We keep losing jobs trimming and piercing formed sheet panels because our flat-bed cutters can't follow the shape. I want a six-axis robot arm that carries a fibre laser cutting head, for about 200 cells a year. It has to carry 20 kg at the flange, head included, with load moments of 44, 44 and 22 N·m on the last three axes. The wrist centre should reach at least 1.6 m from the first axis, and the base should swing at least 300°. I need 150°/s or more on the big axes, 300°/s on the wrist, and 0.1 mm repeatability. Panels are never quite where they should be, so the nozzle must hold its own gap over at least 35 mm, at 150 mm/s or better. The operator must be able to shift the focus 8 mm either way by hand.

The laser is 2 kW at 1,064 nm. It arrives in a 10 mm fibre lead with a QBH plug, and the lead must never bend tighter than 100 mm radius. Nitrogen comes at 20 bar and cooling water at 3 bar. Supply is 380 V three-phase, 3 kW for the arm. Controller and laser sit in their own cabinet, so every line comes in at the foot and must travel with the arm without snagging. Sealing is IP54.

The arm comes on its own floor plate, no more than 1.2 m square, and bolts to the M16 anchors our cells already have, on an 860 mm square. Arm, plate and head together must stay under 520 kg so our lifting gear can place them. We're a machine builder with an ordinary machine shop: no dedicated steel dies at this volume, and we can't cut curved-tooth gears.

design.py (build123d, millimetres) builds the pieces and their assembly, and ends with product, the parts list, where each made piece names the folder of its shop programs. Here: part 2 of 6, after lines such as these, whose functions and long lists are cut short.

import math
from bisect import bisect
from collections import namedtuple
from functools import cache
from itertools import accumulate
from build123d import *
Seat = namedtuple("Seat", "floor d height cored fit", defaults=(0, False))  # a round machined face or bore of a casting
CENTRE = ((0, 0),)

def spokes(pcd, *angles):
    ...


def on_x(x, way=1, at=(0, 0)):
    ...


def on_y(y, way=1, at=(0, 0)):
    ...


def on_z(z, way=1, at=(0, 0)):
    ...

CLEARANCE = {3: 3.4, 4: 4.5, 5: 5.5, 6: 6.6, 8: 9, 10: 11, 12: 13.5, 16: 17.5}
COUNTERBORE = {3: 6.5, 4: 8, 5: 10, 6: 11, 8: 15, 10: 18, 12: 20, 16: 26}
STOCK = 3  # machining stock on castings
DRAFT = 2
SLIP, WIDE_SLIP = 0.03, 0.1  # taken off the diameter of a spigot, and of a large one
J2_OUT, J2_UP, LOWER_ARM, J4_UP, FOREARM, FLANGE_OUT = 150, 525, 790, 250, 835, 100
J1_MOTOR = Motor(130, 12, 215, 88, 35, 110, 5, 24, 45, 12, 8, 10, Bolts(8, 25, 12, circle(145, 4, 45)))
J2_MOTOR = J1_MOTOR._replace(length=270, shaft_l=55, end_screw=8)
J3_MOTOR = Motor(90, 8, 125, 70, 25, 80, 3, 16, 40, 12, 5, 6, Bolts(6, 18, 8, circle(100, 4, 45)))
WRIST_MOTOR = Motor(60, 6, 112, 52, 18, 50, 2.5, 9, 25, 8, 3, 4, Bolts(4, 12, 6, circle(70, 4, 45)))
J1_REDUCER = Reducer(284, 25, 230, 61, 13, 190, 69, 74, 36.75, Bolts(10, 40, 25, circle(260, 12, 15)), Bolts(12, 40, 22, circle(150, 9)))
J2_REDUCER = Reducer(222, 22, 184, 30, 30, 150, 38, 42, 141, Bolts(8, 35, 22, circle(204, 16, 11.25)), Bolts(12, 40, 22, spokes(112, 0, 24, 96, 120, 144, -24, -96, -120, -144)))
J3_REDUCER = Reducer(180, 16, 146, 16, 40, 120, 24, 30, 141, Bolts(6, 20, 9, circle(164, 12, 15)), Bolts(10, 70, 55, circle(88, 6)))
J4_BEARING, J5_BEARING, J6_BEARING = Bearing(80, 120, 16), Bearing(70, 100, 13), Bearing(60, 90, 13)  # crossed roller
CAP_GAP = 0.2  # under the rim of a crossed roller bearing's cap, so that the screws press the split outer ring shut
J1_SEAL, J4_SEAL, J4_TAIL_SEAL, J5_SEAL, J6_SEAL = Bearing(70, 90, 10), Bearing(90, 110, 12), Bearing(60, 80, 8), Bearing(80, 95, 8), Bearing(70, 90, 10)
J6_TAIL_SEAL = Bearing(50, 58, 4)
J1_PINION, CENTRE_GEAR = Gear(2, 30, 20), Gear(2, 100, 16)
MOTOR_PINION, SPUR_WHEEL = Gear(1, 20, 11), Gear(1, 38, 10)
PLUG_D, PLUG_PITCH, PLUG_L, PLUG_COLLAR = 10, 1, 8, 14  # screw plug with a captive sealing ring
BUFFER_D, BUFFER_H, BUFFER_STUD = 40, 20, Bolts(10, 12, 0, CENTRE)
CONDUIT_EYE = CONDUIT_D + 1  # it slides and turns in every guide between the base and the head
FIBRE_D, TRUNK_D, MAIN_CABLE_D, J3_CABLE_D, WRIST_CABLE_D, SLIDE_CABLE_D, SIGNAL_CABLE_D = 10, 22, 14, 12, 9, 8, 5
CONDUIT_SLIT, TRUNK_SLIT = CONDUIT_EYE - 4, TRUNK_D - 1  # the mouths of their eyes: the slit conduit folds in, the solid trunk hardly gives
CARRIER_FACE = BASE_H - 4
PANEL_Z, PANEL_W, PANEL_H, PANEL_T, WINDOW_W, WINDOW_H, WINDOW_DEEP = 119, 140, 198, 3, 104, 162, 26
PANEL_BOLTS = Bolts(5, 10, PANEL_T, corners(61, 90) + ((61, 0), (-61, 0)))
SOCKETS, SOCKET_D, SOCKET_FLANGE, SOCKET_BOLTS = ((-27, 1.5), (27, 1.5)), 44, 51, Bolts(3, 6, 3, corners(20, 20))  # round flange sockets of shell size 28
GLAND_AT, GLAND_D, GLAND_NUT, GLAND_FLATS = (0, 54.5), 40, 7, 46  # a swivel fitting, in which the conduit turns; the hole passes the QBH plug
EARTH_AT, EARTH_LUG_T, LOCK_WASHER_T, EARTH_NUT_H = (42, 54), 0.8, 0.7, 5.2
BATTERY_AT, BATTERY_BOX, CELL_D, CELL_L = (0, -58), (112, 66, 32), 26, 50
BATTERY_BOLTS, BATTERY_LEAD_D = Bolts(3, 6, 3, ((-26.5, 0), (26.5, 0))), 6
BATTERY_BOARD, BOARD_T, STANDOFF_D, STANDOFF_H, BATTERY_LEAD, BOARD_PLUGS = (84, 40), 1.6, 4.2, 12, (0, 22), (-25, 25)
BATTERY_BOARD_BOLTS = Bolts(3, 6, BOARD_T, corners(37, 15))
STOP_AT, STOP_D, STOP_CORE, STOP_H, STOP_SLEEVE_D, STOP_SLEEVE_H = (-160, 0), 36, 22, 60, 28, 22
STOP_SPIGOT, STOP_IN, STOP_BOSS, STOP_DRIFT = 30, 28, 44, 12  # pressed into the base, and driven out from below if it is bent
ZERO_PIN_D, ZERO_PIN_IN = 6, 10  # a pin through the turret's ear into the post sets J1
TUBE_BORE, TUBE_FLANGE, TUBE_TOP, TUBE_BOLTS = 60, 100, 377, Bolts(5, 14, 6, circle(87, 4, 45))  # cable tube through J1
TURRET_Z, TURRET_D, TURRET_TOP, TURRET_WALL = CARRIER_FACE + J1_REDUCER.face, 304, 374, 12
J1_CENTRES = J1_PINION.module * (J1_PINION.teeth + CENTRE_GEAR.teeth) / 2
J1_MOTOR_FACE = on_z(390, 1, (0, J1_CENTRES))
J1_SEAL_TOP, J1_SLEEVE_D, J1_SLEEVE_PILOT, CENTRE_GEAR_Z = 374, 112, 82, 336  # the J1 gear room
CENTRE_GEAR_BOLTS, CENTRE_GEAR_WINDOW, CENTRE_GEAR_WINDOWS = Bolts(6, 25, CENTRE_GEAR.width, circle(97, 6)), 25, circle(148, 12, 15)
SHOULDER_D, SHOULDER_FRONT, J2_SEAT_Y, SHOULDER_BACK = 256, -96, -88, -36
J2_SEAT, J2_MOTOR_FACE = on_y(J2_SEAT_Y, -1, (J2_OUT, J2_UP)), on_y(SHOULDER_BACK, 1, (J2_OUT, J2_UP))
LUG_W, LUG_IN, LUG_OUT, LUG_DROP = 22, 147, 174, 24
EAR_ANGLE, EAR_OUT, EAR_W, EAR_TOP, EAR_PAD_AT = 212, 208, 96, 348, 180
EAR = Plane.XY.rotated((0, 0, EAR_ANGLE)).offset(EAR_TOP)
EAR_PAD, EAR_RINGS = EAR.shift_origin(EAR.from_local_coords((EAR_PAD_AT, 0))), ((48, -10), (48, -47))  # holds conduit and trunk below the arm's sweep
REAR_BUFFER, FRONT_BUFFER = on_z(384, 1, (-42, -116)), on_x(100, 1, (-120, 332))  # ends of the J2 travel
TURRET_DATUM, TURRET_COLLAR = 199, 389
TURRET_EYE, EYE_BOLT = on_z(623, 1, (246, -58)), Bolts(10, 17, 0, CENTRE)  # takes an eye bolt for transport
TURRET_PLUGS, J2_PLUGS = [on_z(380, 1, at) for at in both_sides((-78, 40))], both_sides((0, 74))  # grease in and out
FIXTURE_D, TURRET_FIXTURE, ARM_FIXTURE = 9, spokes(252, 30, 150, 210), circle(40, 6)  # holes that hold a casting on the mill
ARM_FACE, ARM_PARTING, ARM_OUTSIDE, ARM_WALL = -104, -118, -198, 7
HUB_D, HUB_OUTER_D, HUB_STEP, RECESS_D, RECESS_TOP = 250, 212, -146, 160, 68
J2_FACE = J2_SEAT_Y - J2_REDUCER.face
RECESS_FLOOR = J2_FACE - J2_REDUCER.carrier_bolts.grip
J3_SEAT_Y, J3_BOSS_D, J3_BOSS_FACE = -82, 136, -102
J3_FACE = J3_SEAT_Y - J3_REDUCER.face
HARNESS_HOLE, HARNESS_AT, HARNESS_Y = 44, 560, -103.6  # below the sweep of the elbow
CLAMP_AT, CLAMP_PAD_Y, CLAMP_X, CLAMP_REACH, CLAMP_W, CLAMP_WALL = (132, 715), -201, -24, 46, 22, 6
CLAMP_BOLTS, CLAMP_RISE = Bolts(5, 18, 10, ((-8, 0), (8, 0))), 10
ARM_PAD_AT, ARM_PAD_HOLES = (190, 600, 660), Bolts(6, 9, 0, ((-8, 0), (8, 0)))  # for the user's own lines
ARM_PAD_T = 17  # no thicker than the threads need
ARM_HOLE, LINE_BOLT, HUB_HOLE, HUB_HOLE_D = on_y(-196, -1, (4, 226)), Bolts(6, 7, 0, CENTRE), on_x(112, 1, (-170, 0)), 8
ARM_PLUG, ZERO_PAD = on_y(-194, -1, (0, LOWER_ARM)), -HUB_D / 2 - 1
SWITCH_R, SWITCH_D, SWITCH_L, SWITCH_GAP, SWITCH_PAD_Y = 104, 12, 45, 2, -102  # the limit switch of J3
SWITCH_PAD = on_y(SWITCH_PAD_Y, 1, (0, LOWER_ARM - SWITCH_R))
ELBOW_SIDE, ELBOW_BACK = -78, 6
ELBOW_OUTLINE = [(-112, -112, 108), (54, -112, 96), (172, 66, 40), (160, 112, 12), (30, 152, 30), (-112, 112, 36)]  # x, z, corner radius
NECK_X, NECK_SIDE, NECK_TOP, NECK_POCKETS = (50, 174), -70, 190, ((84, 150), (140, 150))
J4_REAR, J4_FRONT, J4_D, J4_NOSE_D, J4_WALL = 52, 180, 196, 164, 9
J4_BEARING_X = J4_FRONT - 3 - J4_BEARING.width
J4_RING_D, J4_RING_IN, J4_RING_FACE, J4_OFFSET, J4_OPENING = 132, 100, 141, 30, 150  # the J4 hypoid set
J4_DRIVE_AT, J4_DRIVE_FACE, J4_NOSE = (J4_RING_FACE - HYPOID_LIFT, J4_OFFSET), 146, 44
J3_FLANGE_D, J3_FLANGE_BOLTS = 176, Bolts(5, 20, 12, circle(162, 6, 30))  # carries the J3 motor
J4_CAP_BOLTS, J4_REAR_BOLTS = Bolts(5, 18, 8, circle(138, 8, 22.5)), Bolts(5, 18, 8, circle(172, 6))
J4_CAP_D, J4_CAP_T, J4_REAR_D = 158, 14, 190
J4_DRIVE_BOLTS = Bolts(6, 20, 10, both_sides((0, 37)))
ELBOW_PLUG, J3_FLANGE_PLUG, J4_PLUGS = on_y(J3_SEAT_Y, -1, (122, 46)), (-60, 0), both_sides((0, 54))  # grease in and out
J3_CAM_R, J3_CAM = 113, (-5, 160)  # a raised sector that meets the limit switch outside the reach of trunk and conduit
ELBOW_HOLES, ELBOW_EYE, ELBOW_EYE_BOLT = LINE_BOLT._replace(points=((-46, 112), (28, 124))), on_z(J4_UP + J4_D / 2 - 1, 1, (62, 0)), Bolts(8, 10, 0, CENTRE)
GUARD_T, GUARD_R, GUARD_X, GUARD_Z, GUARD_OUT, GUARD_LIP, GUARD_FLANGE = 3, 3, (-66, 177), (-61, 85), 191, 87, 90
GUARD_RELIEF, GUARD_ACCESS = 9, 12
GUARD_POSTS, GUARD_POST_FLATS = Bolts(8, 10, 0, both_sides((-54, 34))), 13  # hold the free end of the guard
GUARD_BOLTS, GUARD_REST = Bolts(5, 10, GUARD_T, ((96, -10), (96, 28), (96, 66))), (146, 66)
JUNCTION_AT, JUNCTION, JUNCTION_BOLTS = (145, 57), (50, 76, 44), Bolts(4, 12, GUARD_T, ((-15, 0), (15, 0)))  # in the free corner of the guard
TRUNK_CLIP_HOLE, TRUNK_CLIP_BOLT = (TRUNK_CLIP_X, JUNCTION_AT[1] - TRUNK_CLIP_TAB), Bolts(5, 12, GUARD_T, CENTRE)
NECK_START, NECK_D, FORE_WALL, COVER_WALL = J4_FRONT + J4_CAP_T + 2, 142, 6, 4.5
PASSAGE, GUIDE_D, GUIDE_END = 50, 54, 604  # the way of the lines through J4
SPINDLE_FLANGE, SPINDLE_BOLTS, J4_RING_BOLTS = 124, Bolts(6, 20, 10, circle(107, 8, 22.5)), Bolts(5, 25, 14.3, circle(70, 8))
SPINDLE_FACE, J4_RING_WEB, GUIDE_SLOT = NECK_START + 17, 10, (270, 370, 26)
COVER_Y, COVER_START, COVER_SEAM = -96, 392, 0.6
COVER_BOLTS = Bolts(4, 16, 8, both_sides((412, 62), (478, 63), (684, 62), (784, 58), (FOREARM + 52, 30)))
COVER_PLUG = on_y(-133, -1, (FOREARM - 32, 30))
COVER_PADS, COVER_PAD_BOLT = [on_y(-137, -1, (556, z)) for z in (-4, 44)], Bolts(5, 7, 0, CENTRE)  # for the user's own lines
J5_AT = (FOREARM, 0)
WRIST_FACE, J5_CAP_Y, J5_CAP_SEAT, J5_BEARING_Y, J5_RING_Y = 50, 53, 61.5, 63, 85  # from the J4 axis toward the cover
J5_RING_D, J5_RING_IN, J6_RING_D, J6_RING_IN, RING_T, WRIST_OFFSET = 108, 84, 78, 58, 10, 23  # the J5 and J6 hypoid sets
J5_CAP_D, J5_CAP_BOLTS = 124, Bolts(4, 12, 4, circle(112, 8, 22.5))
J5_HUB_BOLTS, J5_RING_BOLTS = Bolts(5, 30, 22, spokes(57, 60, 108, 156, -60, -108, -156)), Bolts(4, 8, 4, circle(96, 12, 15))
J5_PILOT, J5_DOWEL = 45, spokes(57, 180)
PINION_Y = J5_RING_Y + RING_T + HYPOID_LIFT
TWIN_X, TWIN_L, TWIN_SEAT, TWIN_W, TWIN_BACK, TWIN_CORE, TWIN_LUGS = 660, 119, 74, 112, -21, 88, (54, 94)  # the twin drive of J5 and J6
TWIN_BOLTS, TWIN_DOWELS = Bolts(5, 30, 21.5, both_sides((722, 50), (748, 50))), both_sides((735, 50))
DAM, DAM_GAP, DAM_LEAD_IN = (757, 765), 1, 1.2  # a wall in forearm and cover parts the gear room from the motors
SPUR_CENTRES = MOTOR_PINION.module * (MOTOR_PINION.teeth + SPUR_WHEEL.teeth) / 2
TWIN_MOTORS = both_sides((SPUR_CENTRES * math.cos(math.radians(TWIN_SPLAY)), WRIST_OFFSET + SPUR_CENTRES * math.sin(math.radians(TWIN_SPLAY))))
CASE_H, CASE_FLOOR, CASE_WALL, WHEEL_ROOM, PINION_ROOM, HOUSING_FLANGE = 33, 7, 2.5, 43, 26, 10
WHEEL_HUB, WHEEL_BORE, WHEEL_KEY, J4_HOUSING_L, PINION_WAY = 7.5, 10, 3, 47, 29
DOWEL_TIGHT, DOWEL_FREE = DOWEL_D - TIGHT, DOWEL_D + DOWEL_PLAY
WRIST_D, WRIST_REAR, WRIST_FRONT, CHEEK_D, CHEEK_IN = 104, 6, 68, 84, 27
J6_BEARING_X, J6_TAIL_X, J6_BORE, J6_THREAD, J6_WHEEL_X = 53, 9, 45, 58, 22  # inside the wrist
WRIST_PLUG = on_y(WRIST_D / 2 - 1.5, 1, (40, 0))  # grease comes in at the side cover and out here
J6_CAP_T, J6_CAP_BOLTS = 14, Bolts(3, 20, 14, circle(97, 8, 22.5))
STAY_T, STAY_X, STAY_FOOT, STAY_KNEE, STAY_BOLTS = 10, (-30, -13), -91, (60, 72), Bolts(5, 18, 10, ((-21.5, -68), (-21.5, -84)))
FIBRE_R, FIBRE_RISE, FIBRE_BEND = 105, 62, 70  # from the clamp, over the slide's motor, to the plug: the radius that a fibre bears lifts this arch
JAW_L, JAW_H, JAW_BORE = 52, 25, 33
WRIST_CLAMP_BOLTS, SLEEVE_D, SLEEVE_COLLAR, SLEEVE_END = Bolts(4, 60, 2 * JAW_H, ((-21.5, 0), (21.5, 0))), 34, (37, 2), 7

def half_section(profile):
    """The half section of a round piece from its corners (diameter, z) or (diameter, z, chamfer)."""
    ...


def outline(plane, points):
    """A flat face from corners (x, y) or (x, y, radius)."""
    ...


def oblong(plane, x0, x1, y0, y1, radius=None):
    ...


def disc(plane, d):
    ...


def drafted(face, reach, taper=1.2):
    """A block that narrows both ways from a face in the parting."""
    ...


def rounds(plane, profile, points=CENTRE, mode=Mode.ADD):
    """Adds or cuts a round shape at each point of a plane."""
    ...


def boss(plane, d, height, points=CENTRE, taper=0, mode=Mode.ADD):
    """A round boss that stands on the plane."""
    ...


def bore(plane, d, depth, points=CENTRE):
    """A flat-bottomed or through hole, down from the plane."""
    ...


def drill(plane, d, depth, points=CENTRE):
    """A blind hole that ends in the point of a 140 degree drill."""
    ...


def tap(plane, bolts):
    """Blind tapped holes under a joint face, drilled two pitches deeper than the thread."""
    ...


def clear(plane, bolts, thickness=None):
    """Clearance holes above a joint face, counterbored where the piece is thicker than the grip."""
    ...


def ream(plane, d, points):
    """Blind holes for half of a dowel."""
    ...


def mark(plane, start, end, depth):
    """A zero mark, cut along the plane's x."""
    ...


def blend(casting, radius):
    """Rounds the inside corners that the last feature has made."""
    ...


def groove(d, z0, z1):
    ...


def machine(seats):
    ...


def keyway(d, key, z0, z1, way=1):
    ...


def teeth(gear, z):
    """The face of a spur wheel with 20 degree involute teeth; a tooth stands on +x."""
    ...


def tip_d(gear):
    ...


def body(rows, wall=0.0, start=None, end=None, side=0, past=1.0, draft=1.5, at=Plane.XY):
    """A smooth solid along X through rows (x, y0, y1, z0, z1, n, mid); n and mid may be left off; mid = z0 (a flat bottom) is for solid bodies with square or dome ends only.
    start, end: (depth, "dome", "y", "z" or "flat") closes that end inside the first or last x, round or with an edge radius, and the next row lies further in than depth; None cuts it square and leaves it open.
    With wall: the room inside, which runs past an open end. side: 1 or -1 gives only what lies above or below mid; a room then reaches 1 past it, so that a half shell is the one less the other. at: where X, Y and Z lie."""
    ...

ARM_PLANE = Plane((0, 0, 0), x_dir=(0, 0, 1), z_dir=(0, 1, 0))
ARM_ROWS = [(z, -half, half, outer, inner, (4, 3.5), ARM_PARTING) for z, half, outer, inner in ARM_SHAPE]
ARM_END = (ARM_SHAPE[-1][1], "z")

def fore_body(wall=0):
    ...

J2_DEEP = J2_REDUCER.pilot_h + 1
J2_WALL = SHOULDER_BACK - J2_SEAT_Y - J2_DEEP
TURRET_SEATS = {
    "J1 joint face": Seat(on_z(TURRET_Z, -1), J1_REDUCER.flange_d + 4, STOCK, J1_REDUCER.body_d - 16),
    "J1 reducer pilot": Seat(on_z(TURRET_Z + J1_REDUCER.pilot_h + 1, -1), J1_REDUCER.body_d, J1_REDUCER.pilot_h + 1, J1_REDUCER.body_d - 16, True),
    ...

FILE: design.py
@cache
def turret_outside():
    bottom, thick = TURRET_Z - STOCK, SHOULDER_BACK - SHOULDER_FRONT - 14
    with BuildPart() as shoulder:
        extrude(disc(on_y(SHOULDER_FRONT, 1, (J2_OUT, J2_UP)), SHOULDER_D), thick)
        fillet(shoulder.edges().filter_by(GeomType.CIRCLE).sort_by(Axis.Y)[-1], 18)
    with BuildPart() as cheek:  # wraps the motor from the front and below
        extrude(outline(on_y(10, -1), [(96, 336, 8), (176, 336, 40), (272, 440, 60), (272, 574, 12), (248, 582, 8), (246, 470, 40), (200, 428, 30), (96, 428, 6)]), 54)
        fillet(cheek.faces().sort_by(Axis.Y)[-1].edges(), 5)
    with BuildPart() as web:
        extrude(outline(on_y(SHOULDER_BACK - 2, -1), [(-10, 350, 6), (60, 330, 10), (174, 332, 40), (275, 438, 60), (275, 612, 34), (150, 640, 20), (40, 520, 10)]), 40)
        fillet(web.edges().filter_by(Plane.XZ), 5)
    with BuildPart() as turret:
        boss(on_z(bottom), TURRET_D, TURRET_TOP - bottom, taper=DRAFT)
        fillet(turret.edges().sort_by(Axis.Z)[-1], 16)
        extrude(oblong(on_z(bottom), -72, 72, J1_CENTRES - 72, TURRET_DATUM + 5.5, 14), J1_MOTOR_FACE.origin.Z + STOCK - bottom, taper=DRAFT)
        blend(turret, 8)
        extrude(outline(EAR.offset(bottom - EAR_TOP), [(110, -EAR_W / 2), (EAR_OUT + 24, 0, 16), (110, EAR_W / 2)]), EAR_TOP + STOCK - bottom, taper=8)
        blend(turret, 5)
        boss(REAR_BUFFER.offset(-36), BUFFER_D + 5.6, 36 + STOCK, taper=3)
        blend(turret, 4)
        for pad in TURRET_PLUGS:
            boss(pad.offset(-10), 28, 10 + STOCK, taper=5)
            blend(turret, 4)
        boss(FRONT_BUFFER.offset(-60), BUFFER_D + 2, 60 + STOCK)
        blend(turret, 4)
        add(web.part)
        blend(turret, 8)
        add(shoulder.part)
        blend(turret, 5)
        add(cheek.part)
        blend(turret, 6)
        boss(TURRET_EYE.offset(-16), 26, 16, taper=5)
        boss(on_z(TURRET_TOP - 2), 108, TURRET_COLLAR - TURRET_TOP + 2, taper=5)
        boss(J2_MOTOR_FACE.offset(-20), 182, 20 + STOCK)
        extrude(outline(on_y(LUG_W / 2, -1), [(LUG_IN, TURRET_Z - LUG_DROP, 3), (LUG_OUT, TURRET_Z - LUG_DROP, 4), (LUG_OUT, 390, 4), (120, 390, 4), (120, TURRET_Z + 10), (LUG_IN, TURRET_Z + 10)]), LUG_W)
    return turret.part


@cache
def turret_room():
    # gear room and bores
    bottom, ceiling, motor_face = TURRET_Z - STOCK, TURRET_TOP - TURRET_WALL, J1_MOTOR_FACE.origin.Z + STOCK - TURRET_Z - 20
    with BuildPart() as room:
        boss(on_z(bottom), J1_REDUCER.body_d - 12, ceiling - bottom, taper=DRAFT)
        fillet(room.edges().sort_by(Axis.Z)[-1], 4)
        boss(on_z(ceiling - 1), 68, TURRET_COLLAR - ceiling + 1)
        rounds(on_z(TURRET_Z + 20, 1, (0, J1_CENTRES)), [(0, 0), (30, 0), (38, 7), (76, 7), (76, motor_face), (0, motor_face)])
        rounds(on_z(TURRET_Z + 26, 1, (0, J1_CENTRES)), [(0, 0), (118, 0, 4), (118, 46, 4), (0, 46)])
        boss(J2_SEAT.offset(STOCK - J2_DEEP), J2_REDUCER.body_d - 2 * STOCK, J2_DEEP - STOCK + J2_SEAT_Y - SHOULDER_FRONT)
        boss(J2_MOTOR_FACE.offset(-30), J2_MOTOR.pilot - 2 * STOCK, 30 + STOCK)
        extrude(outline(on_y(-2, -1), [(122, 350, 8), (170, 350, 24), (232, 422, 8), (210, 460), (110, 460), (110, 400, 10)]), 30)  # pocket under the J2 motor
        extrude(outline(on_y(SHOULDER_BACK, -1), [(18, 392, 6), (90, 392, 6), (90, 420, 10), (50, 474, 5)]), 14, taper=5)
    return room.part


def make_turret():
    with BuildPart() as turret:
        add(turret_outside())
        add(turret_room(), mode=Mode.SUBTRACT)
        machine(TURRET_SEATS)
        extrude(oblong(on_y(TURRET_DATUM), -80, 80, -400, -290), 10, mode=Mode.SUBTRACT)
        tap(on_z(TURRET_Z, -1), J1_REDUCER.case_bolts)
        tap(J1_MOTOR_FACE, J1_MOTOR.bolts)
        tap(J2_SEAT, J2_REDUCER.case_bolts)
        tap(J2_MOTOR_FACE, J2_MOTOR.bolts)
        bore(J2_MOTOR_FACE, PLUG_D, J2_WALL, J2_PLUGS)
        tap(REAR_BUFFER, BUFFER_STUD)
        tap(FRONT_BUFFER, BUFFER_STUD)
        tap(EAR_PAD, CLAMP_BOLTS)
        bore(EAR, ZERO_PIN_D, EAR_TOP - TURRET_Z + STOCK, [(-STOP_AT[0], 0)])
        tap(TURRET_EYE, EYE_BOLT)
        for pad in TURRET_PLUGS:
            bore(pad, PLUG_D, 20)
        bore(on_z(TURRET_TOP), FIXTURE_D, TURRET_TOP - TURRET_Z, TURRET_FIXTURE)
    return turret.part


# ---------------------------------------------------------------- lower arm

ARM_PADS = [on_y(CLAMP_PAD_Y, -1, (CLAMP_X, z)) for z in (*CLAMP_AT, *ARM_PAD_AT)]
ARM_PAD_BOLTS = [CLAMP_BOLTS] * len(CLAMP_AT) + [ARM_PAD_HOLES] * len(ARM_PAD_AT)
ARM_SEATS = {
    "skirt round the J2 reducer": Seat(on_y(J2_FACE + 4), J2_REDUCER.flange_d + 6, ARM_FACE - J2_FACE - 4, 64),
    "J2 carrier pilot": Seat(on_y(J2_FACE), J2_REDUCER.carrier_d, 4, 64, True),
    "J3 boss": Seat(on_y(J3_BOSS_FACE, 1, (0, LOWER_ARM)), J3_BOSS_D + 6, STOCK, 44),
    "J3 carrier pilot": Seat(on_y(J3_FACE, 1, (0, LOWER_ARM)), J3_REDUCER.carrier_d, J3_BOSS_FACE - J3_FACE, 44, True),
    "floor of the recess": Seat(on_y(RECESS_FLOOR, -1), 134, STOCK, 64),
    "plug pad": Seat(ARM_PLUG, 28, STOCK),
    "switch pad": Seat(SWITCH_PAD, 26, STOCK),
    "spot face": Seat(ARM_HOLE, 14, STOCK),
    **{f"clamp pad {k + 1}": Seat(pad, 40, STOCK) for k, pad in enumerate(ARM_PADS)},
}


@cache
def arm_outside():
    hub = [(0, ARM_FACE), (HUB_D - 1, ARM_FACE, 2), (HUB_D, ARM_PARTING), (HUB_D - 2, HUB_STEP, 4), (HUB_OUTER_D + 10, HUB_STEP - 10), (HUB_OUTER_D, ARM_OUTSIDE, 6), (0, ARM_OUTSIDE)]
    with BuildPart() as arm:
        add(body(ARM_ROWS, end=ARM_END, at=ARM_PLANE))
        rounds(on_y(0), hub)
        blend(arm, 3)
        boss(on_y(ARM_PARTING - 2, 1, (0, LOWER_ARM)), J3_BOSS_D + 2, J3_BOSS_FACE + STOCK - ARM_PARTING + 2, taper=DRAFT)
        blend(arm, 5)
        for pad in ARM_PADS:
            boss(pad.offset(-24), 38, 24 + STOCK, taper=5)
            blend(arm, 4)
        extrude(oblong(on_y(ARM_OUTSIDE + 5, -1), CLAMP_X - 6, CLAMP_X + 6, ARM_PAD_AT[0], ARM_PAD_AT[-1], 5), 6.5, taper=20)  # rib between the pads
        boss(SWITCH_PAD.offset(-7), 24, 7 + STOCK, taper=5)
        boss(ARM_PLUG.offset(-8), 26, 8 + STOCK, taper=5)
        blend(arm, 3)
        add(drafted(oblong(on_y(ARM_PARTING, -1), -18, 18, ZERO_PAD - STOCK, ZERO_PAD + 10), 12, 3))  # the pad that J2 is set to zero by
    return arm.part


def harness_hole():
    return Solid.make_cone(HARNESS_HOLE / 2 + 0.5, HARNESS_HOLE / 2 - 1.5, 50, on_y(ARM_PARTING, 1, (0, HARNESS_AT)))


@cache
def arm_room():
    # the hollow that the harness runs in
    side = RECESS_D / 2
    with BuildPart() as room:
        add(body(ARM_ROWS, ARM_WALL, end=ARM_END, at=ARM_PLANE))
        boss(on_y(RECESS_FLOOR - 4), HUB_D - 4, 60, mode=Mode.SUBTRACT)  # the hub's floor
        boss(on_y(ARM_OUTSIDE - 5), 2 * side - 10, 60, mode=Mode.SUBTRACT)
        boss(on_y(J3_FACE - 26, 1, (0, LOWER_ARM)), J3_BOSS_D + 20, 33, mode=Mode.SUBTRACT)  # takes the J3 screws
        for pad in ARM_PADS:
            boss(pad.offset(-ARM_PAD_T), 34, ARM_PAD_T + 2, mode=Mode.SUBTRACT)
        boss(ARM_HOLE.offset(-15), 16, 15, mode=Mode.SUBTRACT)
        extrude(outline(on_y(RECESS_FLOOR - STOCK, -1), [(-side, -side, side - 1), (side, -side, side - 1), (side, RECESS_TOP, 24), (-side, RECESS_TOP, 24)]), RECESS_FLOOR - STOCK - ARM_OUTSIDE)
        extrude(oblong(on_z(50), -36, 36, -184, -156, 10), 50)
        rounds(on_y(0), [(130, ARM_OUTSIDE + 12), (HUB_OUTER_D - 20, ARM_OUTSIDE + 12, 5), (HUB_OUTER_D - 14, HUB_STEP - 6), (HUB_D - 26, HUB_STEP + 10, 4), (152, HUB_STEP + 10), (130, HUB_STEP - 8)])  # hollow of the rim
        boss(on_y(J3_FACE - 30, 1, (0, LOWER_ARM)), 48, 40)
        add(harness_hole())
        boss(on_y(RECESS_FLOOR - STOCK - 1), 68, STOCK + 2, taper=10)
    return room.part


@cache
def arm_skirt():
    """The room round the J2 reducer's nose."""
    with BuildPart() as room:
        rounds(on_y(J2_FACE), [(0, -6), (66, -6), (68, 4 + STOCK), (J2_REDUCER.flange_d, 4 + STOCK), (J2_REDUCER.flange_d + 1, ARM_FACE - J2_FACE), (0, ARM_FACE - J2_FACE)])
    return room.part


def make_lower_arm():
    with BuildPart() as arm:
        add(arm_outside())
        add([arm_room(), arm_skirt()], mode=Mode.SUBTRACT)
        machine(ARM_SEATS)
        extrude(oblong(on_z(ZERO_PAD), -30, 30, ARM_OUTSIDE, ARM_FACE), -10, mode=Mode.SUBTRACT)
        bore(on_y(J2_FACE), FIXTURE_D, J2_FACE - RECESS_FLOOR, ARM_FIXTURE)
        clear(on_y(J2_FACE, -1), J2_REDUCER.carrier_bolts)
        tap(on_y(J3_FACE, 1, (0, LOWER_ARM)), J3_REDUCER.carrier_bolts)
        for pad, bolts in zip(ARM_PADS, ARM_PAD_BOLTS):
            tap(pad, bolts)
        tap(ARM_HOLE, LINE_BOLT)
        bore(HUB_HOLE, HUB_HOLE_D, 20)
        bore(SWITCH_PAD, SWITCH_D, 14)
        bore(ARM_PLUG, PLUG_D, 12)
    return arm.part


# ---------------------------------------------------------------- elbow

J4_AXIS, J4_PAD_EDGE, J4_DRIVE_DEEP = (0, J4_UP), 5, 40
J4_DRIVE_SEAT = Plane((*J4_DRIVE_AT, J4_DRIVE_FACE), x_dir=(0, 1, 0), z_dir=(0, 0, -1))
ELBOW_SEATS = {
    "J3 joint face": Seat(on_y(J3_SEAT_Y, -1), 2 * J3_CAM_R + 4, STOCK, J3_REDUCER.body_d - 8),
    "J3 reducer pilot": Seat(on_y(ELBOW_SIDE + 18, -1), J3_REDUCER.body_d, ELBOW_SIDE + 18 - J3_SEAT_Y, J3_REDUCER.body_d - 8, True),
    "grease pad": Seat(ELBOW_PLUG, 28, STOCK),
    "J3 motor flange face": Seat(on_y(ELBOW_BACK), J3_FLANGE_D + 8, STOCK, J3_REDUCER.body_d - 8),
    "J3 motor flange pilot": Seat(on_y(-14), J3_REDUCER.body_d, ELBOW_BACK + 14, J3_REDUCER.body_d - 8, True),
    **{f"guard pad {k + 1}": Seat(on_y(ELBOW_BACK, 1, at), 24, STOCK) for k, at in enumerate((*GUARD_BOLTS.points, GUARD_REST))},
    "J4 front face": Seat(on_x(J4_FRONT, 1, J4_AXIS), J4_NOSE_D + 6, STOCK + 2, J4_BEARING.d - 20),
    "J4 bearing seat": Seat(on_x(J4_BEARING_X, 1, J4_AXIS), J4_BEARING.d, J4_FRONT - J4_BEARING_X, J4_BEARING.d - 20, True),
    "J4 bearing shoulder": Seat(on_x(J4_BEARING_X - 8, 1, J4_AXIS), J4_BEARING.d - 12, 8, J4_BEARING.d - 20),
    "J4 rear face": Seat(on_x(J4_REAR, -1, J4_AXIS), J4_D + 4, STOCK + 2, J4_OPENING - 8),
    "J4 rear pilot": Seat(on_x(J4_REAR + 18, -1, J4_AXIS), J4_OPENING, 18, J4_OPENING - 8, True),
    "eye pad": Seat(ELBOW_EYE, 15, STOCK),
}


def j3_cam():
    ends = [spokes(2 * J3_CAM_R, angle)[0] for angle in (J3_CAM[0], sum(J3_CAM) / 2, J3_CAM[1])]
    with BuildSketch(on_y(ELBOW_SIDE + 2, -1)) as sector:
        with BuildLine():
            ThreePointArc(*ends)
            Polyline(ends[0], (0, 0), ends[2])
        make_face()
    return sector.sketch.faces()[0]


@cache
def elbow_outside():
    rear, front, x = J4_REAR - STOCK - 2, J4_FRONT + STOCK + 2, J4_DRIVE_AT[0]
    with BuildPart() as barrel:
        rounds(on_x(0, 1, J4_AXIS), [(0, rear - 1), (J4_D, rear - 1, 8), (J4_D, rear + 72), (J4_D - 10, rear + 102), (J4_NOSE_D - 2, front + 1), (0, front + 1)])
        add(drafted(oblong(on_y(0, -1), rear, front, J4_UP - 110, J4_UP + 110), 110), mode=Mode.INTERSECT)
    with BuildPart() as pad:
        extrude(outline(on_z(J4_DRIVE_FACE - 6), [(x - 45, -2), (x + 45, -2), (x + 43, J4_OFFSET + 9, 6), (x + 20, J4_OFFSET + 27, 16), (x - 20, J4_OFFSET + 27, 16), (x - 43, J4_OFFSET + 9, 6)]), 55)
        add(drafted(oblong(on_y(0, -1), 0, 2 * x, J4_DRIVE_FACE - STOCK - 1.5, J4_UP), 70), mode=Mode.INTERSECT)
    with BuildPart() as drum:
        extrude(outline(on_y(0, -1), ELBOW_OUTLINE), -ELBOW_SIDE, taper=DRAFT)
        fillet(drum.faces().sort_by(Axis.Y)[0].edges(), 7)
        extrude(outline(on_y(0, -1), ELBOW_OUTLINE), -4, taper=DRAFT)
    with BuildPart() as chin:
        extrude(oblong(on_y(0, -1), NECK_X[0] + 4, NECK_X[1], NECK_TOP - 4, J4_UP + 10, 10), 88, taper=DRAFT)
        fillet(chin.faces().sort_by(Axis.Y)[0].edges(), 5)
    with BuildPart() as elbow:
        add(drum.part)
        extrude(oblong(on_y(0, -1), NECK_X[0] + 6, NECK_X[1] - 3, 70, NECK_TOP + 10, 12), -NECK_SIDE, taper=DRAFT)
        extrude(oblong(on_y(0, -1), NECK_X[0] + 6, NECK_X[1] - 3, 70, NECK_TOP + 10, 12), -3, taper=DRAFT)
        add(chin.part)
        for px, pz in NECK_POCKETS:
            extrude(oblong(on_y(-90, -1), px - 23, px + 23, pz - 36, pz + 33, 10), -52, taper=4, mode=Mode.SUBTRACT)
        fillet(elbow.faces().filter_by(Plane.XZ).filter_by_position(Axis.Y, -40, -36).edges(), 5)
        add(barrel.part)
        boss(on_y(ELBOW_SIDE + 2, -1), J3_REDUCER.flange_d + 6, ELBOW_SIDE + 2 - J3_SEAT_Y + STOCK, taper=5)
        blend(elbow, 3)
        extrude(j3_cam(), ELBOW_SIDE + 2 - J3_SEAT_Y + STOCK, taper=5)
        boss(ELBOW_PLUG.offset(-6), 24, 6 + STOCK, taper=5)
        blend(elbow, 3)
        boss(on_y(2), J3_FLANGE_D + 6, ELBOW_BACK + STOCK - 2, taper=5)
        blend(elbow, 3)
        for at in (*GUARD_BOLTS.points, GUARD_REST):
            boss(on_y(2, 1, at), 22, ELBOW_BACK + STOCK - 2, taper=5)
        add(pad.part)
    return elbow.part


@cache
def elbow_room():
    # the gear rooms of J3 and J4
    rear, front, inner = J4_REAR - STOCK - 3, J4_FRONT + STOCK + 3, J4_D - 2 * J4_WALL
    shoulder = J4_BEARING_X - 6
    barrel = [(0, rear), (J4_OPENING - 2 * STOCK, rear), (J4_OPENING - 2 * STOCK, J4_REAR + 16), (inner, J4_REAR + 16, 4), (inner, rear + 73), (inner - 14, shoulder, 4),
              (J4_BEARING.d - 18, shoulder), (J4_BEARING.d - 18, front), (0, front)]
    hollow = [(-101, -101, 97), (48, -101, 85), (160, 68, 30), (152, 102, 8), (50, 102, 8), (28, 139, 14), (-101, 104, 28)]
    with BuildPart() as room:
        extrude(outline(on_y(-11, -1), hollow), -ELBOW_SIDE - 11 - 14)
        fillet(room.edges().filter_by(Plane.XZ), 4)
        boss(on_y(J3_SEAT_Y - STOCK), J3_REDUCER.body_d - 2 * STOCK, ELBOW_BACK - J3_SEAT_Y + 2 * STOCK)
        rounds(on_x(0, 1, J4_AXIS), barrel)
    return room.part


def make_elbow():
    with BuildPart() as elbow:
        add(elbow_outside())
        add(elbow_room(), mode=Mode.SUBTRACT)
        machine(ELBOW_SEATS)
        extrude(oblong(on_z(J4_DRIVE_FACE), NECK_X[0], J4_FRONT + 10, J4_PAD_EDGE, 70), -8, mode=Mode.SUBTRACT)
        bore(J4_DRIVE_SEAT, J4_NOSE, J4_DRIVE_DEEP)
        tap(on_y(J3_SEAT_Y, -1), J3_REDUCER.case_bolts)
        tap(on_y(ELBOW_BACK), J3_FLANGE_BOLTS)
        for at in GUARD_BOLTS.points:
            tap(on_y(ELBOW_BACK, 1, at), GUARD_BOLTS._replace(points=CENTRE))
        tap(on_x(J4_FRONT, 1, J4_AXIS), J4_CAP_BOLTS)
        tap(on_x(J4_REAR, -1, J4_AXIS), J4_REAR_BOLTS)
        tap(J4_DRIVE_SEAT, J4_DRIVE_BOLTS)
        bore(ELBOW_PLUG, PLUG_D, 20)
        tap(on_y(ELBOW_SIDE, -1), ELBOW_HOLES)
        tap(ELBOW_EYE, ELBOW_EYE_BOLT)
    return elbow.part


# ---------------------------------------------------------------- forearm and its cover

COVER_FACE, TWIN_FACE = on_y(COVER_Y, -1), on_y(-TWIN_SEAT, -1)
J5_SHOULDER = J5_BEARING_Y + J5_BEARING.width
FORE_SEATS = {
    "neck face": Seat(on_x(NECK_START, -1), NECK_D + 6, STOCK + 2, 40),
    "spindle pilot": Seat(on_x(SPINDLE_FACE, -1), SPINDLE_FLANGE, SPINDLE_FACE - NECK_START, 40, True),
    "guide tube seat": Seat(on_x(SPINDLE_FACE + 20, -1), GUIDE_D + 0.1, 20, 40, True),
    "J5 cap face": Seat(on_y(-J5_CAP_SEAT, 1, J5_AT), J5_CAP_D + 18, 10, J5_BEARING.d - 20),
    "J5 bearing seat": Seat(on_y(-J5_SHOULDER, 1, J5_AT), J5_BEARING.d, J5_SHOULDER - J5_CAP_SEAT, J5_BEARING.d - 20, True),
    "J5 bearing shoulder": Seat(on_y(-J5_SHOULDER - 8, 1, J5_AT), J5_BEARING.d - 10, 8, J5_BEARING.d - 20),
    "room for the J5 ring": Seat(on_y(-J5_SHOULDER - 4, -1, J5_AT), J5_RING_D + 4, -COVER_Y - J5_SHOULDER - 4, J5_BEARING.d - 20),
}
TWIN_PAD, DAM_HALF = (712, TWIN_X + TWIN_LUGS[1] + 2, TWIN_X + TWIN_L + 2), TWIN_CORE / 2 + DAM_GAP
NECK_MARK = (on_x(NECK_START).reverse(), NECK_D / 2 - 1, NECK_D / 2 + 2, 4)


@cache
def fore_outside():
    with BuildPart() as neck:
        rounds(on_x(NECK_START), [(0, -6), (NECK_D, -6), (NECK_D, 34), (NECK_D - 30, 56), (0, 56)])
        add(drafted(oblong(on_z(0), NECK_START - STOCK - 1.5, FOREARM, -80, 80), 80), mode=Mode.INTERSECT)
    with BuildPart() as fore:
        add(fore_body())
        add(neck.part)
        blend(fore, 8)
        rounds(on_x(0), [(0, GUIDE_END - 60), (GUIDE_D + 22, GUIDE_END - 60), (GUIDE_D + 20, GUIDE_END, 3), (0, GUIDE_END)])
    return fore.part


@cache
def fore_room():
    # room for the wrist motors and gears
    with BuildPart() as room:
        add(fore_body(FORE_WALL))
        boss(on_x(NECK_START), NECK_D + 20, SPINDLE_FACE + 19 - NECK_START, mode=Mode.SUBTRACT)  # rear wall
        boss(on_x(GUIDE_END - 40), GUIDE_D + 19, 84, mode=Mode.SUBTRACT)
        extrude(oblong(on_y(COVER_Y + 8, -1), COVER_START - 6, COVER_START + 10, -90, 90), 60, mode=Mode.SUBTRACT)  # land for the cover's end
        extrude(oblong(TWIN_FACE.offset(STOCK), TWIN_PAD[0], FOREARM, -90, 90), -50, mode=Mode.SUBTRACT)
        boss(on_y(-J5_SHOULDER - 4 - STOCK, 1, J5_AT), J5_CAP_D + 26, 50, mode=Mode.SUBTRACT)
        for x, z in COVER_BOLTS.points:
            boss(on_y(COVER_Y - 10, 1, (x, z)), 15, 28, mode=Mode.SUBTRACT)
        for side in (1, -1):
            extrude(oblong(on_y(COVER_Y - 10), *DAM, side * (DAM_HALF - STOCK), side * 90), 40, mode=Mode.SUBTRACT)
        boss(on_x(NECK_START - 6), GUIDE_D - 2 * STOCK, 53)
        rounds(on_x(GUIDE_END), [(0, -46), (GUIDE_D + 6, -46), (GUIDE_D + 6, 6), (GUIDE_D - 4, 46), (0, 46)])  # the lines come out here
        boss(on_y(-J5_CAP_Y, -1, J5_AT), J5_BEARING.d - 16, 40)
    return room.part


def twin_pad():
    start, lugs, end = TWIN_PAD
    side = [(start - 10, TWIN_W / 2 + 1, 7), (lugs, TWIN_W / 2 + 1, 6.5), (lugs, DAM_HALF, 1), (end, DAM_HALF, 7)]
    return outline(TWIN_FACE, side + [(x, -z, r) for x, z, r in side[::-1]])


def dam_lead_ins(way):
    """Chamfers at the mouth of the notch in the wall, which let the seal in; the cover's sealant fills what it leaves of them."""
    for side in (1, -1):
        corner = [(COVER_Y, side * DAM_HALF), (COVER_Y, side * (DAM_HALF + DAM_LEAD_IN)), (COVER_Y + way * DAM_LEAD_IN, side * DAM_HALF)]
        extrude(outline(on_x(DAM[0] - 3), corner), DAM[1] - DAM[0] + 6, mode=Mode.SUBTRACT)

def make_forearm():
    with BuildPart() as fore:
        add(fore_outside())
        add(fore_room(), mode=Mode.SUBTRACT)
        extrude(oblong(COVER_FACE, COVER_START, FOREARM + 100, -100, 100), 50, mode=Mode.SUBTRACT)
        extrude(twin_pad(), -COVER_Y - TWIN_SEAT, mode=Mode.SUBTRACT)
        dam_lead_ins(1)
        machine(FORE_SEATS)
        tap(on_x(SPINDLE_FACE, -1), SPINDLE_BOLTS)
        tap(on_y(-J5_CAP_SEAT, 1, J5_AT), J5_CAP_BOLTS)
        tap(COVER_FACE, COVER_BOLTS)
        tap(TWIN_FACE, TWIN_BOLTS)
        ream(TWIN_FACE, DOWEL_TIGHT, TWIN_DOWELS)
        mark(*NECK_MARK)
    return fore.part


COVER_SEATS = {"grease pad": Seat(COVER_PLUG, 26, STOCK + 2), **{f"line pad {k + 1}": Seat(pad, 19, STOCK) for k, pad in enumerate(COVER_PADS)}}
DAM_NOTCH = PINION_Y - TWIN_BACK + COVER_Y + DAM_GAP
COVER_END, COVER_PARTING = COVER_START + COVER_SEAM, COVER_FACE.offset(-2)


@cache
def cover_outside():
    with BuildPart() as cover:
        add(fore_body())
        boss(COVER_PLUG.offset(-8), 24, 8 + STOCK, taper=5)
        for pad in COVER_PADS:
            boss(pad.offset(-8), 17, 8 + STOCK, taper=5)
        extrude(oblong(COVER_PARTING, COVER_END - STOCK, FOREARM + 100, -100, 100), 50, taper=1.2, mode=Mode.INTERSECT)
    return cover.part


@cache
def cover_room():
    with BuildPart() as room:
        add(fore_body(COVER_WALL))
        extrude(oblong(COVER_PARTING.offset(-1), COVER_END + 5, FOREARM + 100, -100, 100), 50, taper=DRAFT, mode=Mode.INTERSECT)
        for x, z in COVER_BOLTS.points:
            boss(on_y(COVER_Y + 4, -1, (x, z)), 14, 40, taper=-DRAFT, mode=Mode.SUBTRACT)
        extrude(oblong(on_y(COVER_Y + 4, -1), *DAM, -90, 90), 44, taper=-DRAFT, mode=Mode.SUBTRACT)
        for pad, deep in ((COVER_PLUG, PLUG_L + 1), *((pad, 14) for pad in COVER_PADS)):
            boss(pad.offset(-deep), 16, deep, taper=-5, mode=Mode.SUBTRACT)
    return room.part


def dam_notch():
    return oblong(COVER_FACE, DAM[0] - 7, TWIN_PAD[2] + 1, -DAM_HALF, DAM_HALF, 4.5)


def cover_notches():
    """The heads of the screws lie in notches that run out of the cover's rim."""
    with BuildSketch() as notch:
        SlotCenterPoint((6, 0), (0, 0), COUNTERBORE[COVER_BOLTS.size])
    seat = COVER_FACE.offset(COVER_BOLTS.grip).location
    return [seat * Pos(x, z) * Rot(0, 0, math.degrees(math.atan2(z, max(x - FOREARM, 0)))) * notch.face() for x, z in COVER_BOLTS.points]


def make_side_cover():
    with BuildPart() as cover:
        add(cover_outside())
        add(cover_room(), mode=Mode.SUBTRACT)
        extrude(oblong(on_x(COVER_END), -200, 0, -100, 100), -10, mode=Mode.SUBTRACT)
        extrude(oblong(COVER_FACE, 0, FOREARM + 100, -100, 100), -10, mode=Mode.SUBTRACT)
        extrude(dam_notch(), DAM_NOTCH, mode=Mode.SUBTRACT)
        dam_lead_ins(-1)
        machine(COVER_SEATS)
        clear(COVER_FACE, COVER_BOLTS)
        extrude(cover_notches(), 30, mode=Mode.SUBTRACT)
        bore(COVER_PLUG, PLUG_D, 14)
        for pad in COVER_PADS:
            tap(pad, COVER_PAD_BOLT)
    return cover.part


# ---------------------------------------------------------------- wrist housing

J5_FACE = on_y(-WRIST_FACE, -1)
CHEEK_MARK = (J5_FACE, -CHEEK_D / 2 - 2, -CHEEK_D / 2 + 1, 4)
WRIST_SEATS = {
    "J6 cap face": Seat(on_x(WRIST_FRONT), WRIST_D + 6, STOCK + 2, 40),
    "J6 bearing seat": Seat(on_x(J6_BEARING_X), J6_BEARING.d, WRIST_FRONT - J6_BEARING_X, 40, True),
    "room for the bevel wheel": Seat(on_x(19), J6_BEARING.d - 4, J6_BEARING_X - 19, 40),
    "room for the nut": Seat(on_x(14.5), 78, 4.5, 40),
    "tail seal seat": Seat(on_x(J6_TAIL_X), J6_TAIL_SEAL.d, 14.5 - J6_TAIL_X, 40, True),
    "tail opening": Seat(on_x(WRIST_REAR - 2), J6_TAIL_SEAL.bore + 2, J6_TAIL_X - WRIST_REAR + 2, 40),
    "grease pad": Seat(WRIST_PLUG, 18, STOCK),
    "J5 face": Seat(J5_FACE, 140, STOCK + 2),
    "J5 pilot": Seat(on_y(-CHEEK_IN - 5, -1), J5_PILOT, WRIST_FACE - CHEEK_IN - 5, 0, True),
}


@cache
def wrist_outside():
    front = WRIST_FRONT + STOCK + 1
    with BuildPart() as cheek:
        boss(on_y(-CHEEK_IN, -1), CHEEK_D, WRIST_FACE + 5 - CHEEK_IN)
        chamfer(cheek.edges().filter_by(GeomType.CIRCLE).sort_by(Axis.Y)[-1], 5)
        add(drafted(oblong(on_z(0), -60, 60, -WRIST_FACE - STOCK - 1, -CHEEK_IN - 0.5), 50), mode=Mode.INTERSECT)
    with BuildPart() as wrist:
        rounds(on_x(0), [(0, WRIST_REAR - 1), (74, WRIST_REAR - 1), (WRIST_D, WRIST_REAR + 13, 3), (WRIST_D, front + 1), (0, front + 1)])
        add(drafted(oblong(on_z(0), WRIST_REAR, front, -60, 60), 60), mode=Mode.INTERSECT)
        add(cheek.part)
    return wrist.part


@cache
def wrist_room():
    # room for the bevel pair
    with BuildPart() as room:
        rounds(on_x(0), [(0, WRIST_REAR - 1), (47, WRIST_REAR - 1), (47, 18), (66, 18), (66, 22), (80, 22, 2), (80, WRIST_FRONT + STOCK + 2), (0, WRIST_FRONT + STOCK + 2)])
    return room.part


def make_wrist_housing():
    with BuildPart() as wrist:
        add(wrist_outside())
        add(wrist_room(), mode=Mode.SUBTRACT)
        machine(WRIST_SEATS)
        tap(on_x(WRIST_FRONT), J6_CAP_BOLTS)
        tap(J5_FACE, J5_HUB_BOLTS)
        ream(J5_FACE, DOWEL_TIGHT, J5_DOWEL)
        bore(WRIST_PLUG, PLUG_D, 12)
        mark(*CHEEK_MARK)
    return wrist.part


# ---------------------------------------------------------------- pieces of the base and of J1


def make_connector_plate():
    with BuildPart() as plate:
        extrude(oblong(on_z(0), -PANEL_W / 2, PANEL_W / 2, -PANEL_H / 2, PANEL_H / 2, 6), PANEL_T)
        clear(on_z(0), PANEL_BOLTS)
        bore(on_z(PANEL_T), SOCKET_D + 0.5, PANEL_T, SOCKETS)
        bore(on_z(PANEL_T), GLAND_D + 0.5, PANEL_T, [GLAND_AT])
        bore(on_z(PANEL_T), CLEARANCE[6], PANEL_T, [EARTH_AT])
        for at in SOCKETS:
            bore(on_z(PANEL_T, 1, at), SOCKET_BOLTS.size, PANEL_T, SOCKET_BOLTS.points)
        battery = on_z(PANEL_T, 1, BATTERY_AT)
        bore(battery, BATTERY_BOLTS.size, PANEL_T, BATTERY_BOLTS.points)
        bore(battery, BATTERY_LEAD_D, PANEL_T, [BATTERY_LEAD])
        bore(battery, STANDOFF_D, PANEL_T, BATTERY_BOARD_BOLTS.points)
    return plate.part


def board(size, bolts):
    with BuildPart() as laminate:
        extrude(oblong(on_z(0), -size[0] / 2, size[0] / 2, -size[1] / 2, size[1] / 2), BOARD_T)
        bore(on_z(BOARD_T), 3.2, BOARD_T, bolts.points)
    return laminate.part


def make_battery_board():
    return board(BATTERY_BOARD, BATTERY_BOARD_BOLTS)


TUBE_L, TUBE_SPIGOT, TUBE_GROOVE = TUBE_TOP - CARRIER_FACE, 8, (J1_REDUCER.bore - 3, 2, 4.7)
CABLE_TUBE = [(TUBE_BORE, -TUBE_BOLTS.grip, 1.5), (TUBE_FLANGE, -TUBE_BOLTS.grip, 0.5), (TUBE_FLANGE, 0), (J1_REDUCER.bore - SLIP, 0), (J1_REDUCER.bore - SLIP, TUBE_SPIGOT, 0.5),
              (J1_SEAL.bore, TUBE_SPIGOT), (J1_SEAL.bore, TUBE_L, 1.5), (TUBE_BORE, TUBE_L, 1.5)]
STOP_POST = [(0, 1 - STOP_IN), (STOP_SPIGOT, 1 - STOP_IN, 1), (STOP_SPIGOT, 0), (STOP_D, 0), (STOP_D, STOP_H - STOP_SLEEVE_H, 0.5), (STOP_CORE, STOP_H - STOP_SLEEVE_H), (STOP_CORE, STOP_H, 0.5), (0, STOP_H)]


def make_cable_tube():
    with BuildPart() as tube:
        revolve(half_section(CABLE_TUBE), Axis.Z)
        groove(*TUBE_GROOVE)
        clear(on_z(0, -1), TUBE_BOLTS)
    return tube.part


def make_stop_post():
    with BuildPart() as post:
        revolve(half_section(STOP_POST), Axis.Z)
        drill(on_z(STOP_H), ZERO_PIN_D, ZERO_PIN_IN)
    return post.part


def gear_blank(gear, top, hub_d, hub_from, inside):
    """The turned profile of a wheel whose teeth end at top, with a hub below them."""
    hub = [(hub_d, hub_from), (hub_d, top - gear.width)] if hub_d else []
    return [*hub, (tip_d(gear), top - gear.width), (tip_d(gear), top), *inside]


J1_PINION_END, WHEEL_TOP = J1_MOTOR_FACE.origin.Z - CENTRE_GEAR_Z + 2, WHEEL_HUB + SPUR_WHEEL.width
J1_PINION_SEAT, PINION_END = J1_MOTOR.shaft_l + 1, WRIST_MOTOR.shaft_l + 1
CENTRE_GEAR_BLANK = gear_blank(CENTRE_GEAR, CENTRE_GEAR.width, 0, 0, [(J1_SLEEVE_PILOT, CENTRE_GEAR.width, 0.5), (J1_SLEEVE_PILOT, 0, 0.5)])
J1_PINION_BLANK = gear_blank(J1_PINION, J1_PINION_END, 40, J1_MOTOR.shoulder, [(33, J1_PINION_END), (33, J1_PINION_SEAT), (J1_MOTOR.shaft, J1_PINION_SEAT), (J1_MOTOR.shaft, J1_MOTOR.shoulder, 0.5)])
MOTOR_PINION_BLANK = gear_blank(MOTOR_PINION, PINION_END, 16, WRIST_MOTOR.shoulder, [(WRIST_MOTOR.shaft, PINION_END), (WRIST_MOTOR.shaft, WRIST_MOTOR.shoulder, 0.4)])
SPUR_WHEEL_BLANK = gear_blank(SPUR_WHEEL, WHEEL_TOP, 20, 0, [(WHEEL_BORE, WHEEL_TOP), (WHEEL_BORE, 0, 0.4)])


def cut_teeth(gear, top):
    gaps = disc(on_z(top - gear.width), tip_d(gear) + 2) - teeth(gear, top - gear.width)
    extrude(gaps, gear.width, dir=(0, 0, 1), mode=Mode.SUBTRACT)


def make_centre_gear():
    with BuildPart() as wheel:
        revolve(half_section(CENTRE_GEAR_BLANK), Axis.Z)
        clear(on_z(0), CENTRE_GEAR_BOLTS)
        bore(on_z(CENTRE_GEAR.width), CENTRE_GEAR_WINDOW, CENTRE_GEAR.width, CENTRE_GEAR_WINDOWS)
        cut_teeth(CENTRE_GEAR, CENTRE_GEAR.width)
    return wheel.part


def make_j1_pinion():
    with BuildPart() as pinion:
        revolve(half_section(J1_PINION_BLANK), Axis.Z)
        keyway(J1_MOTOR.shaft, J1_MOTOR.key, J1_MOTOR.shoulder, J1_PINION_SEAT)
        cut_teeth(J1_PINION, J1_PINION_END)
    return pinion.part


# ---------------------------------------------------------------- pieces of the lower arm and the elbow


def eye(at, d, slit=-1, mouth=CONDUIT_SLIT):
    """A seat that a line snaps into through a slit, since the fibre can't be unplugged."""
    with Locations(at):
        Circle(d / 2, mode=Mode.SUBTRACT)
        Rectangle(d, mouth, align=(Align.MAX if slit < 0 else Align.MIN, Align.CENTER), mode=Mode.SUBTRACT)


def make_conduit_clamp():
    centre, outside = (-CLAMP_REACH, CLAMP_RISE), CONDUIT_EYE / 2 + CLAMP_WALL
    with BuildPart() as clamp:
        with BuildSketch() as side:
            add(oblong(on_z(0), -CLAMP_REACH, 15, 0, CLAMP_BOLTS.grip))
            with Locations(centre):
                Circle(outside)
            eye(centre, CONDUIT_EYE)
            fillet(side.vertices().filter_by_position(Axis.X, outside - CLAMP_REACH - 4, outside - CLAMP_REACH + 1), 4.5)
        extrude(amount=CLAMP_W / 2, both=True)
        clear(on_y(0), CLAMP_BOLTS)
    return clamp.part


def on_fibre(angle):
    """A plane across the fibre's last bend, so many degrees back from the plug."""
    (x, z), = spokes(2 * FIBRE_R, angle)
    return Plane((x - FIBRE_R, 0, FIBRE_RISE + z), x_dir=(0, 1, 0), z_dir=(z, 0, -x))


def on_stay(along, across):
    """x and z of a place on the stay, from the middle of the clamp."""
    spot = WRIST_CLAMP_AT.from_local_coords((0, across, along))
    return spot.X, spot.Z


WRIST_CLAMP_AT = on_fibre(FIBRE_BEND).offset(-CLAMP_W / 2 - SLEEVE_COLLAR[1])
STAY_HOLES = [on_stay(0, across) for across, _ in WRIST_CLAMP_BOLTS.points]


def make_conduit_stay():
    """Rises from the far side of the head and leans back behind the slide's motor."""
    (back, front), fore, high = STAY_X, CLAMP_W / 2, JAW_L / 2
    shape = [(back, STAY_FOOT, 3), (front, STAY_FOOT, 3), (front, STAY_KNEE[1], 30), (*on_stay(fore, 10 - high), 10), (*on_stay(fore, high), 3), (*on_stay(-fore, high), 3), (*on_stay(-fore, -high), 6),
             (back, STAY_KNEE[0], 10)]
    with BuildPart() as stay:
        extrude(outline(on_z(0), shape), STAY_T)
        clear(on_z(0), STAY_BOLTS)
        bore(on_z(STAY_T), WRIST_CLAMP_BOLTS.size, STAY_T, STAY_HOLES)
    return stay.part


def make_wrist_clamp():
    """One of two jaws; screwed shut, they squeeze the end sleeve onto the conduit and onto each of its lines."""
    with BuildPart() as jaw:
        with BuildSketch():
            add(oblong(on_z(0), -JAW_L / 2, JAW_L / 2, 0, JAW_H))
            with Locations((0, JAW_H)):
                Circle(JAW_BORE / 2, mode=Mode.SUBTRACT)
        extrude(amount=CLAMP_W / 2, both=True)
        clear(on_y(0), WRIST_CLAMP_BOLTS._replace(grip=JAW_H))
    return jaw.part


def make_turret_clamp():
    (x, _), (_, y) = EAR_RINGS
    inner, outer, low = x - CONDUIT_EYE / 2 - CLAMP_WALL, x + CONDUIT_EYE / 2, y - TRUNK_D / 2 - CLAMP_WALL
    with BuildPart() as clamp:
        with BuildSketch():
            add(outline(on_z(0), [(-15, 0), (inner, 0, 4.5), (inner, low, 14), (outer, low, 4), (outer, CLAMP_BOLTS.grip, 4), (-15, CLAMP_BOLTS.grip)]))
            for ring, d, mouth in zip(EAR_RINGS, (CONDUIT_EYE, TRUNK_D), (CONDUIT_SLIT, TRUNK_SLIT)):
                eye(ring, d, 1, mouth)
        extrude(amount=CLAMP_W / 2, both=True)
        clear(on_y(0), CLAMP_BOLTS)
    return clamp.part


def seal_cap(d, thick, pilot, spigot, lip, seal, play=SLIP, gap=CAP_GAP):
    """The profile of a cap whose spigot clamps a bearing, with a lip seal in its face."""
    return [(lip, -spigot), (pilot - play, -spigot, 0.4), (pilot - play, gap), (d, gap), (d, thick, 1), (seal.d, thick, 0.5), (seal.d, thick - seal.width), (lip, thick - seal.width)]


J3_FLANGE_T, J3_SPIGOT, J3_GROOVE = J3_FLANGE_BOLTS.grip, 8, (J3_REDUCER.body_d - 3, -5.5, -2.8)
J3_FLANGE = [(J3_MOTOR.pilot, -J3_SPIGOT, 0.5), (J3_REDUCER.body_d - WIDE_SLIP, -J3_SPIGOT, 1), (J3_REDUCER.body_d - WIDE_SLIP, 0), (J3_FLANGE_D, 0), (J3_FLANGE_D, J3_FLANGE_T, 1), (J3_MOTOR.pilot, J3_FLANGE_T, 0.5)]
J4_CAP = seal_cap(J4_CAP_D, J4_CAP_T, J4_BEARING.d, J4_FRONT - J4_BEARING_X - J4_BEARING.width, 104, J4_SEAL, WIDE_SLIP)
J4_REAR_CAP = [(136, -5), *seal_cap(J4_REAR_D, J4_CAP_T, J4_OPENING, 5, 66, J4_TAIL_SEAL, WIDE_SLIP, gap=0)[1:], (66, 2), (136, 2)]
J5_CAP = seal_cap(J5_CAP_D, J5_CAP_SEAT - J5_CAP_Y, J5_BEARING.d, J5_BEARING_Y - J5_CAP_SEAT, 87, J5_SEAL)
J6_CAP = seal_cap(WRIST_D, J6_CAP_T, J6_BEARING.d, WRIST_FRONT - J6_BEARING_X - J6_BEARING.width, 78, J6_SEAL)
J4_CAP_MARK, J6_CAP_MARK = (on_z(J4_CAP_T), J4_SEAL.d / 2 + 4, J4_CAP_D / 2 + 1, 0.5), (on_z(J6_CAP_T), J6_SEAL.d / 2 + 3, WRIST_D / 2 + 1, 0.5)
J5_CAP_MARK = (on_z(J5_CAP_SEAT - J5_CAP_Y), -J5_CAP_D / 2 - 1, -J5_SEAL.d / 2 - 3, 0.5)


def make_j3_motor_flange():
    with BuildPart() as flange:
        revolve(half_section(J3_FLANGE), Axis.Z)
        groove(*J3_GROOVE)
        clear(on_z(0), J3_FLANGE_BOLTS)
        tap(on_z(J3_FLANGE_T), J3_MOTOR.bolts)
        tap(on_z(J3_FLANGE_T), GUARD_POSTS)
        bore(on_z(J3_FLANGE_T), PLUG_D - PLUG_PITCH, J3_FLANGE_T + J3_SPIGOT, [J3_FLANGE_PLUG])
        bore(on_z(J3_FLANGE_T), PLUG_D, PLUG_L + 2, [J3_FLANGE_PLUG])
    return flange.part


def make_j4_cap():
    with BuildPart() as cap:
        revolve(half_section(J4_CAP), Axis.Z)
        clear(on_z(0), J4_CAP_BOLTS, J4_CAP_T)
        mark(*J4_CAP_MARK)
    return cap.part


def make_j4_rear_cap():
    with BuildPart() as cap:
        revolve(half_section(J4_REAR_CAP), Axis.Z)
        clear(on_z(0), J4_REAR_BOLTS, J4_CAP_T)
        bore(on_z(J4_CAP_T), PLUG_D, J4_CAP_T, J4_PLUGS)
    return cap.part


def make_motor_guard():
    """A folded box round the J3 and J4 motors; its lip is screwed to the elbow, and its free end to two posts."""
    (x0, x1), (z0, z1), t, r = GUARD_X, GUARD_Z, GUARD_T, GUARD_R
    out, lip, low = GUARD_OUT, x1 - GUARD_LIP, GUARD_OUT - GUARD_FLANGE
    front = [(x1 - GUARD_RELIEF, out), (x1, out, r + t), (x1, ELBOW_BACK, r + t), (lip, ELBOW_BACK), (lip, ELBOW_BACK + t), (x1 - t, ELBOW_BACK + t, r), (x1 - t, out - t, r), (x1 - GUARD_RELIEF, out - t)]
    channel = [(low, z0), (out, z0, r + t), (out, z1, r + t), (low, z1), (low, z1 - t), (out - t, z1 - t, r), (out - t, z0 + t, r), (low, z0 + t)]
    with BuildPart() as guard:
        extrude(outline(on_x(x0), channel), x1 - GUARD_RELIEF - x0)
        extrude(outline(on_z(z0 + GUARD_RELIEF), front), z1 - z0 - 2 * GUARD_RELIEF)
        bore(on_y(ELBOW_BACK, -1), CLEARANCE[GUARD_BOLTS.size], t, GUARD_BOLTS.points)
        bore(on_y(out - t, -1), GUARD_ACCESS, t, GUARD_BOLTS.points)
        bore(on_y(out - t, -1), CLEARANCE[GUARD_POSTS.size], t, GUARD_POSTS.points)
        bore(on_y(out - t, -1, JUNCTION_AT), CLEARANCE[JUNCTION_BOLTS.size], t, JUNCTION_BOLTS.points)
        bore(on_y(out - t, -1), CLEARANCE[TRUNK_CLIP_BOLT.size], t, [TRUNK_CLIP_HOLE])
    return guard.part


# ---------------------------------------------------------------- spur stages of the wrist axes

CASE_EDGE, MOTOR_HALF = WHEEL_ROOM / 2 + CASE_WALL, WRIST_MOTOR.flange / 2
J4_MOTORS = ((SPUR_CENTRES, 0),)
J4_CASE_OUTLINE = [(-CASE_EDGE, -MOTOR_HALF, 22), (SPUR_CENTRES + MOTOR_HALF, -MOTOR_HALF, 4), (SPUR_CENTRES + MOTOR_HALF, MOTOR_HALF, 4), (-CASE_EDGE, MOTOR_HALF, 22)]
TWIN_FAR, TWIN_HALF = (v + MOTOR_HALF for v in TWIN_MOTORS[0])
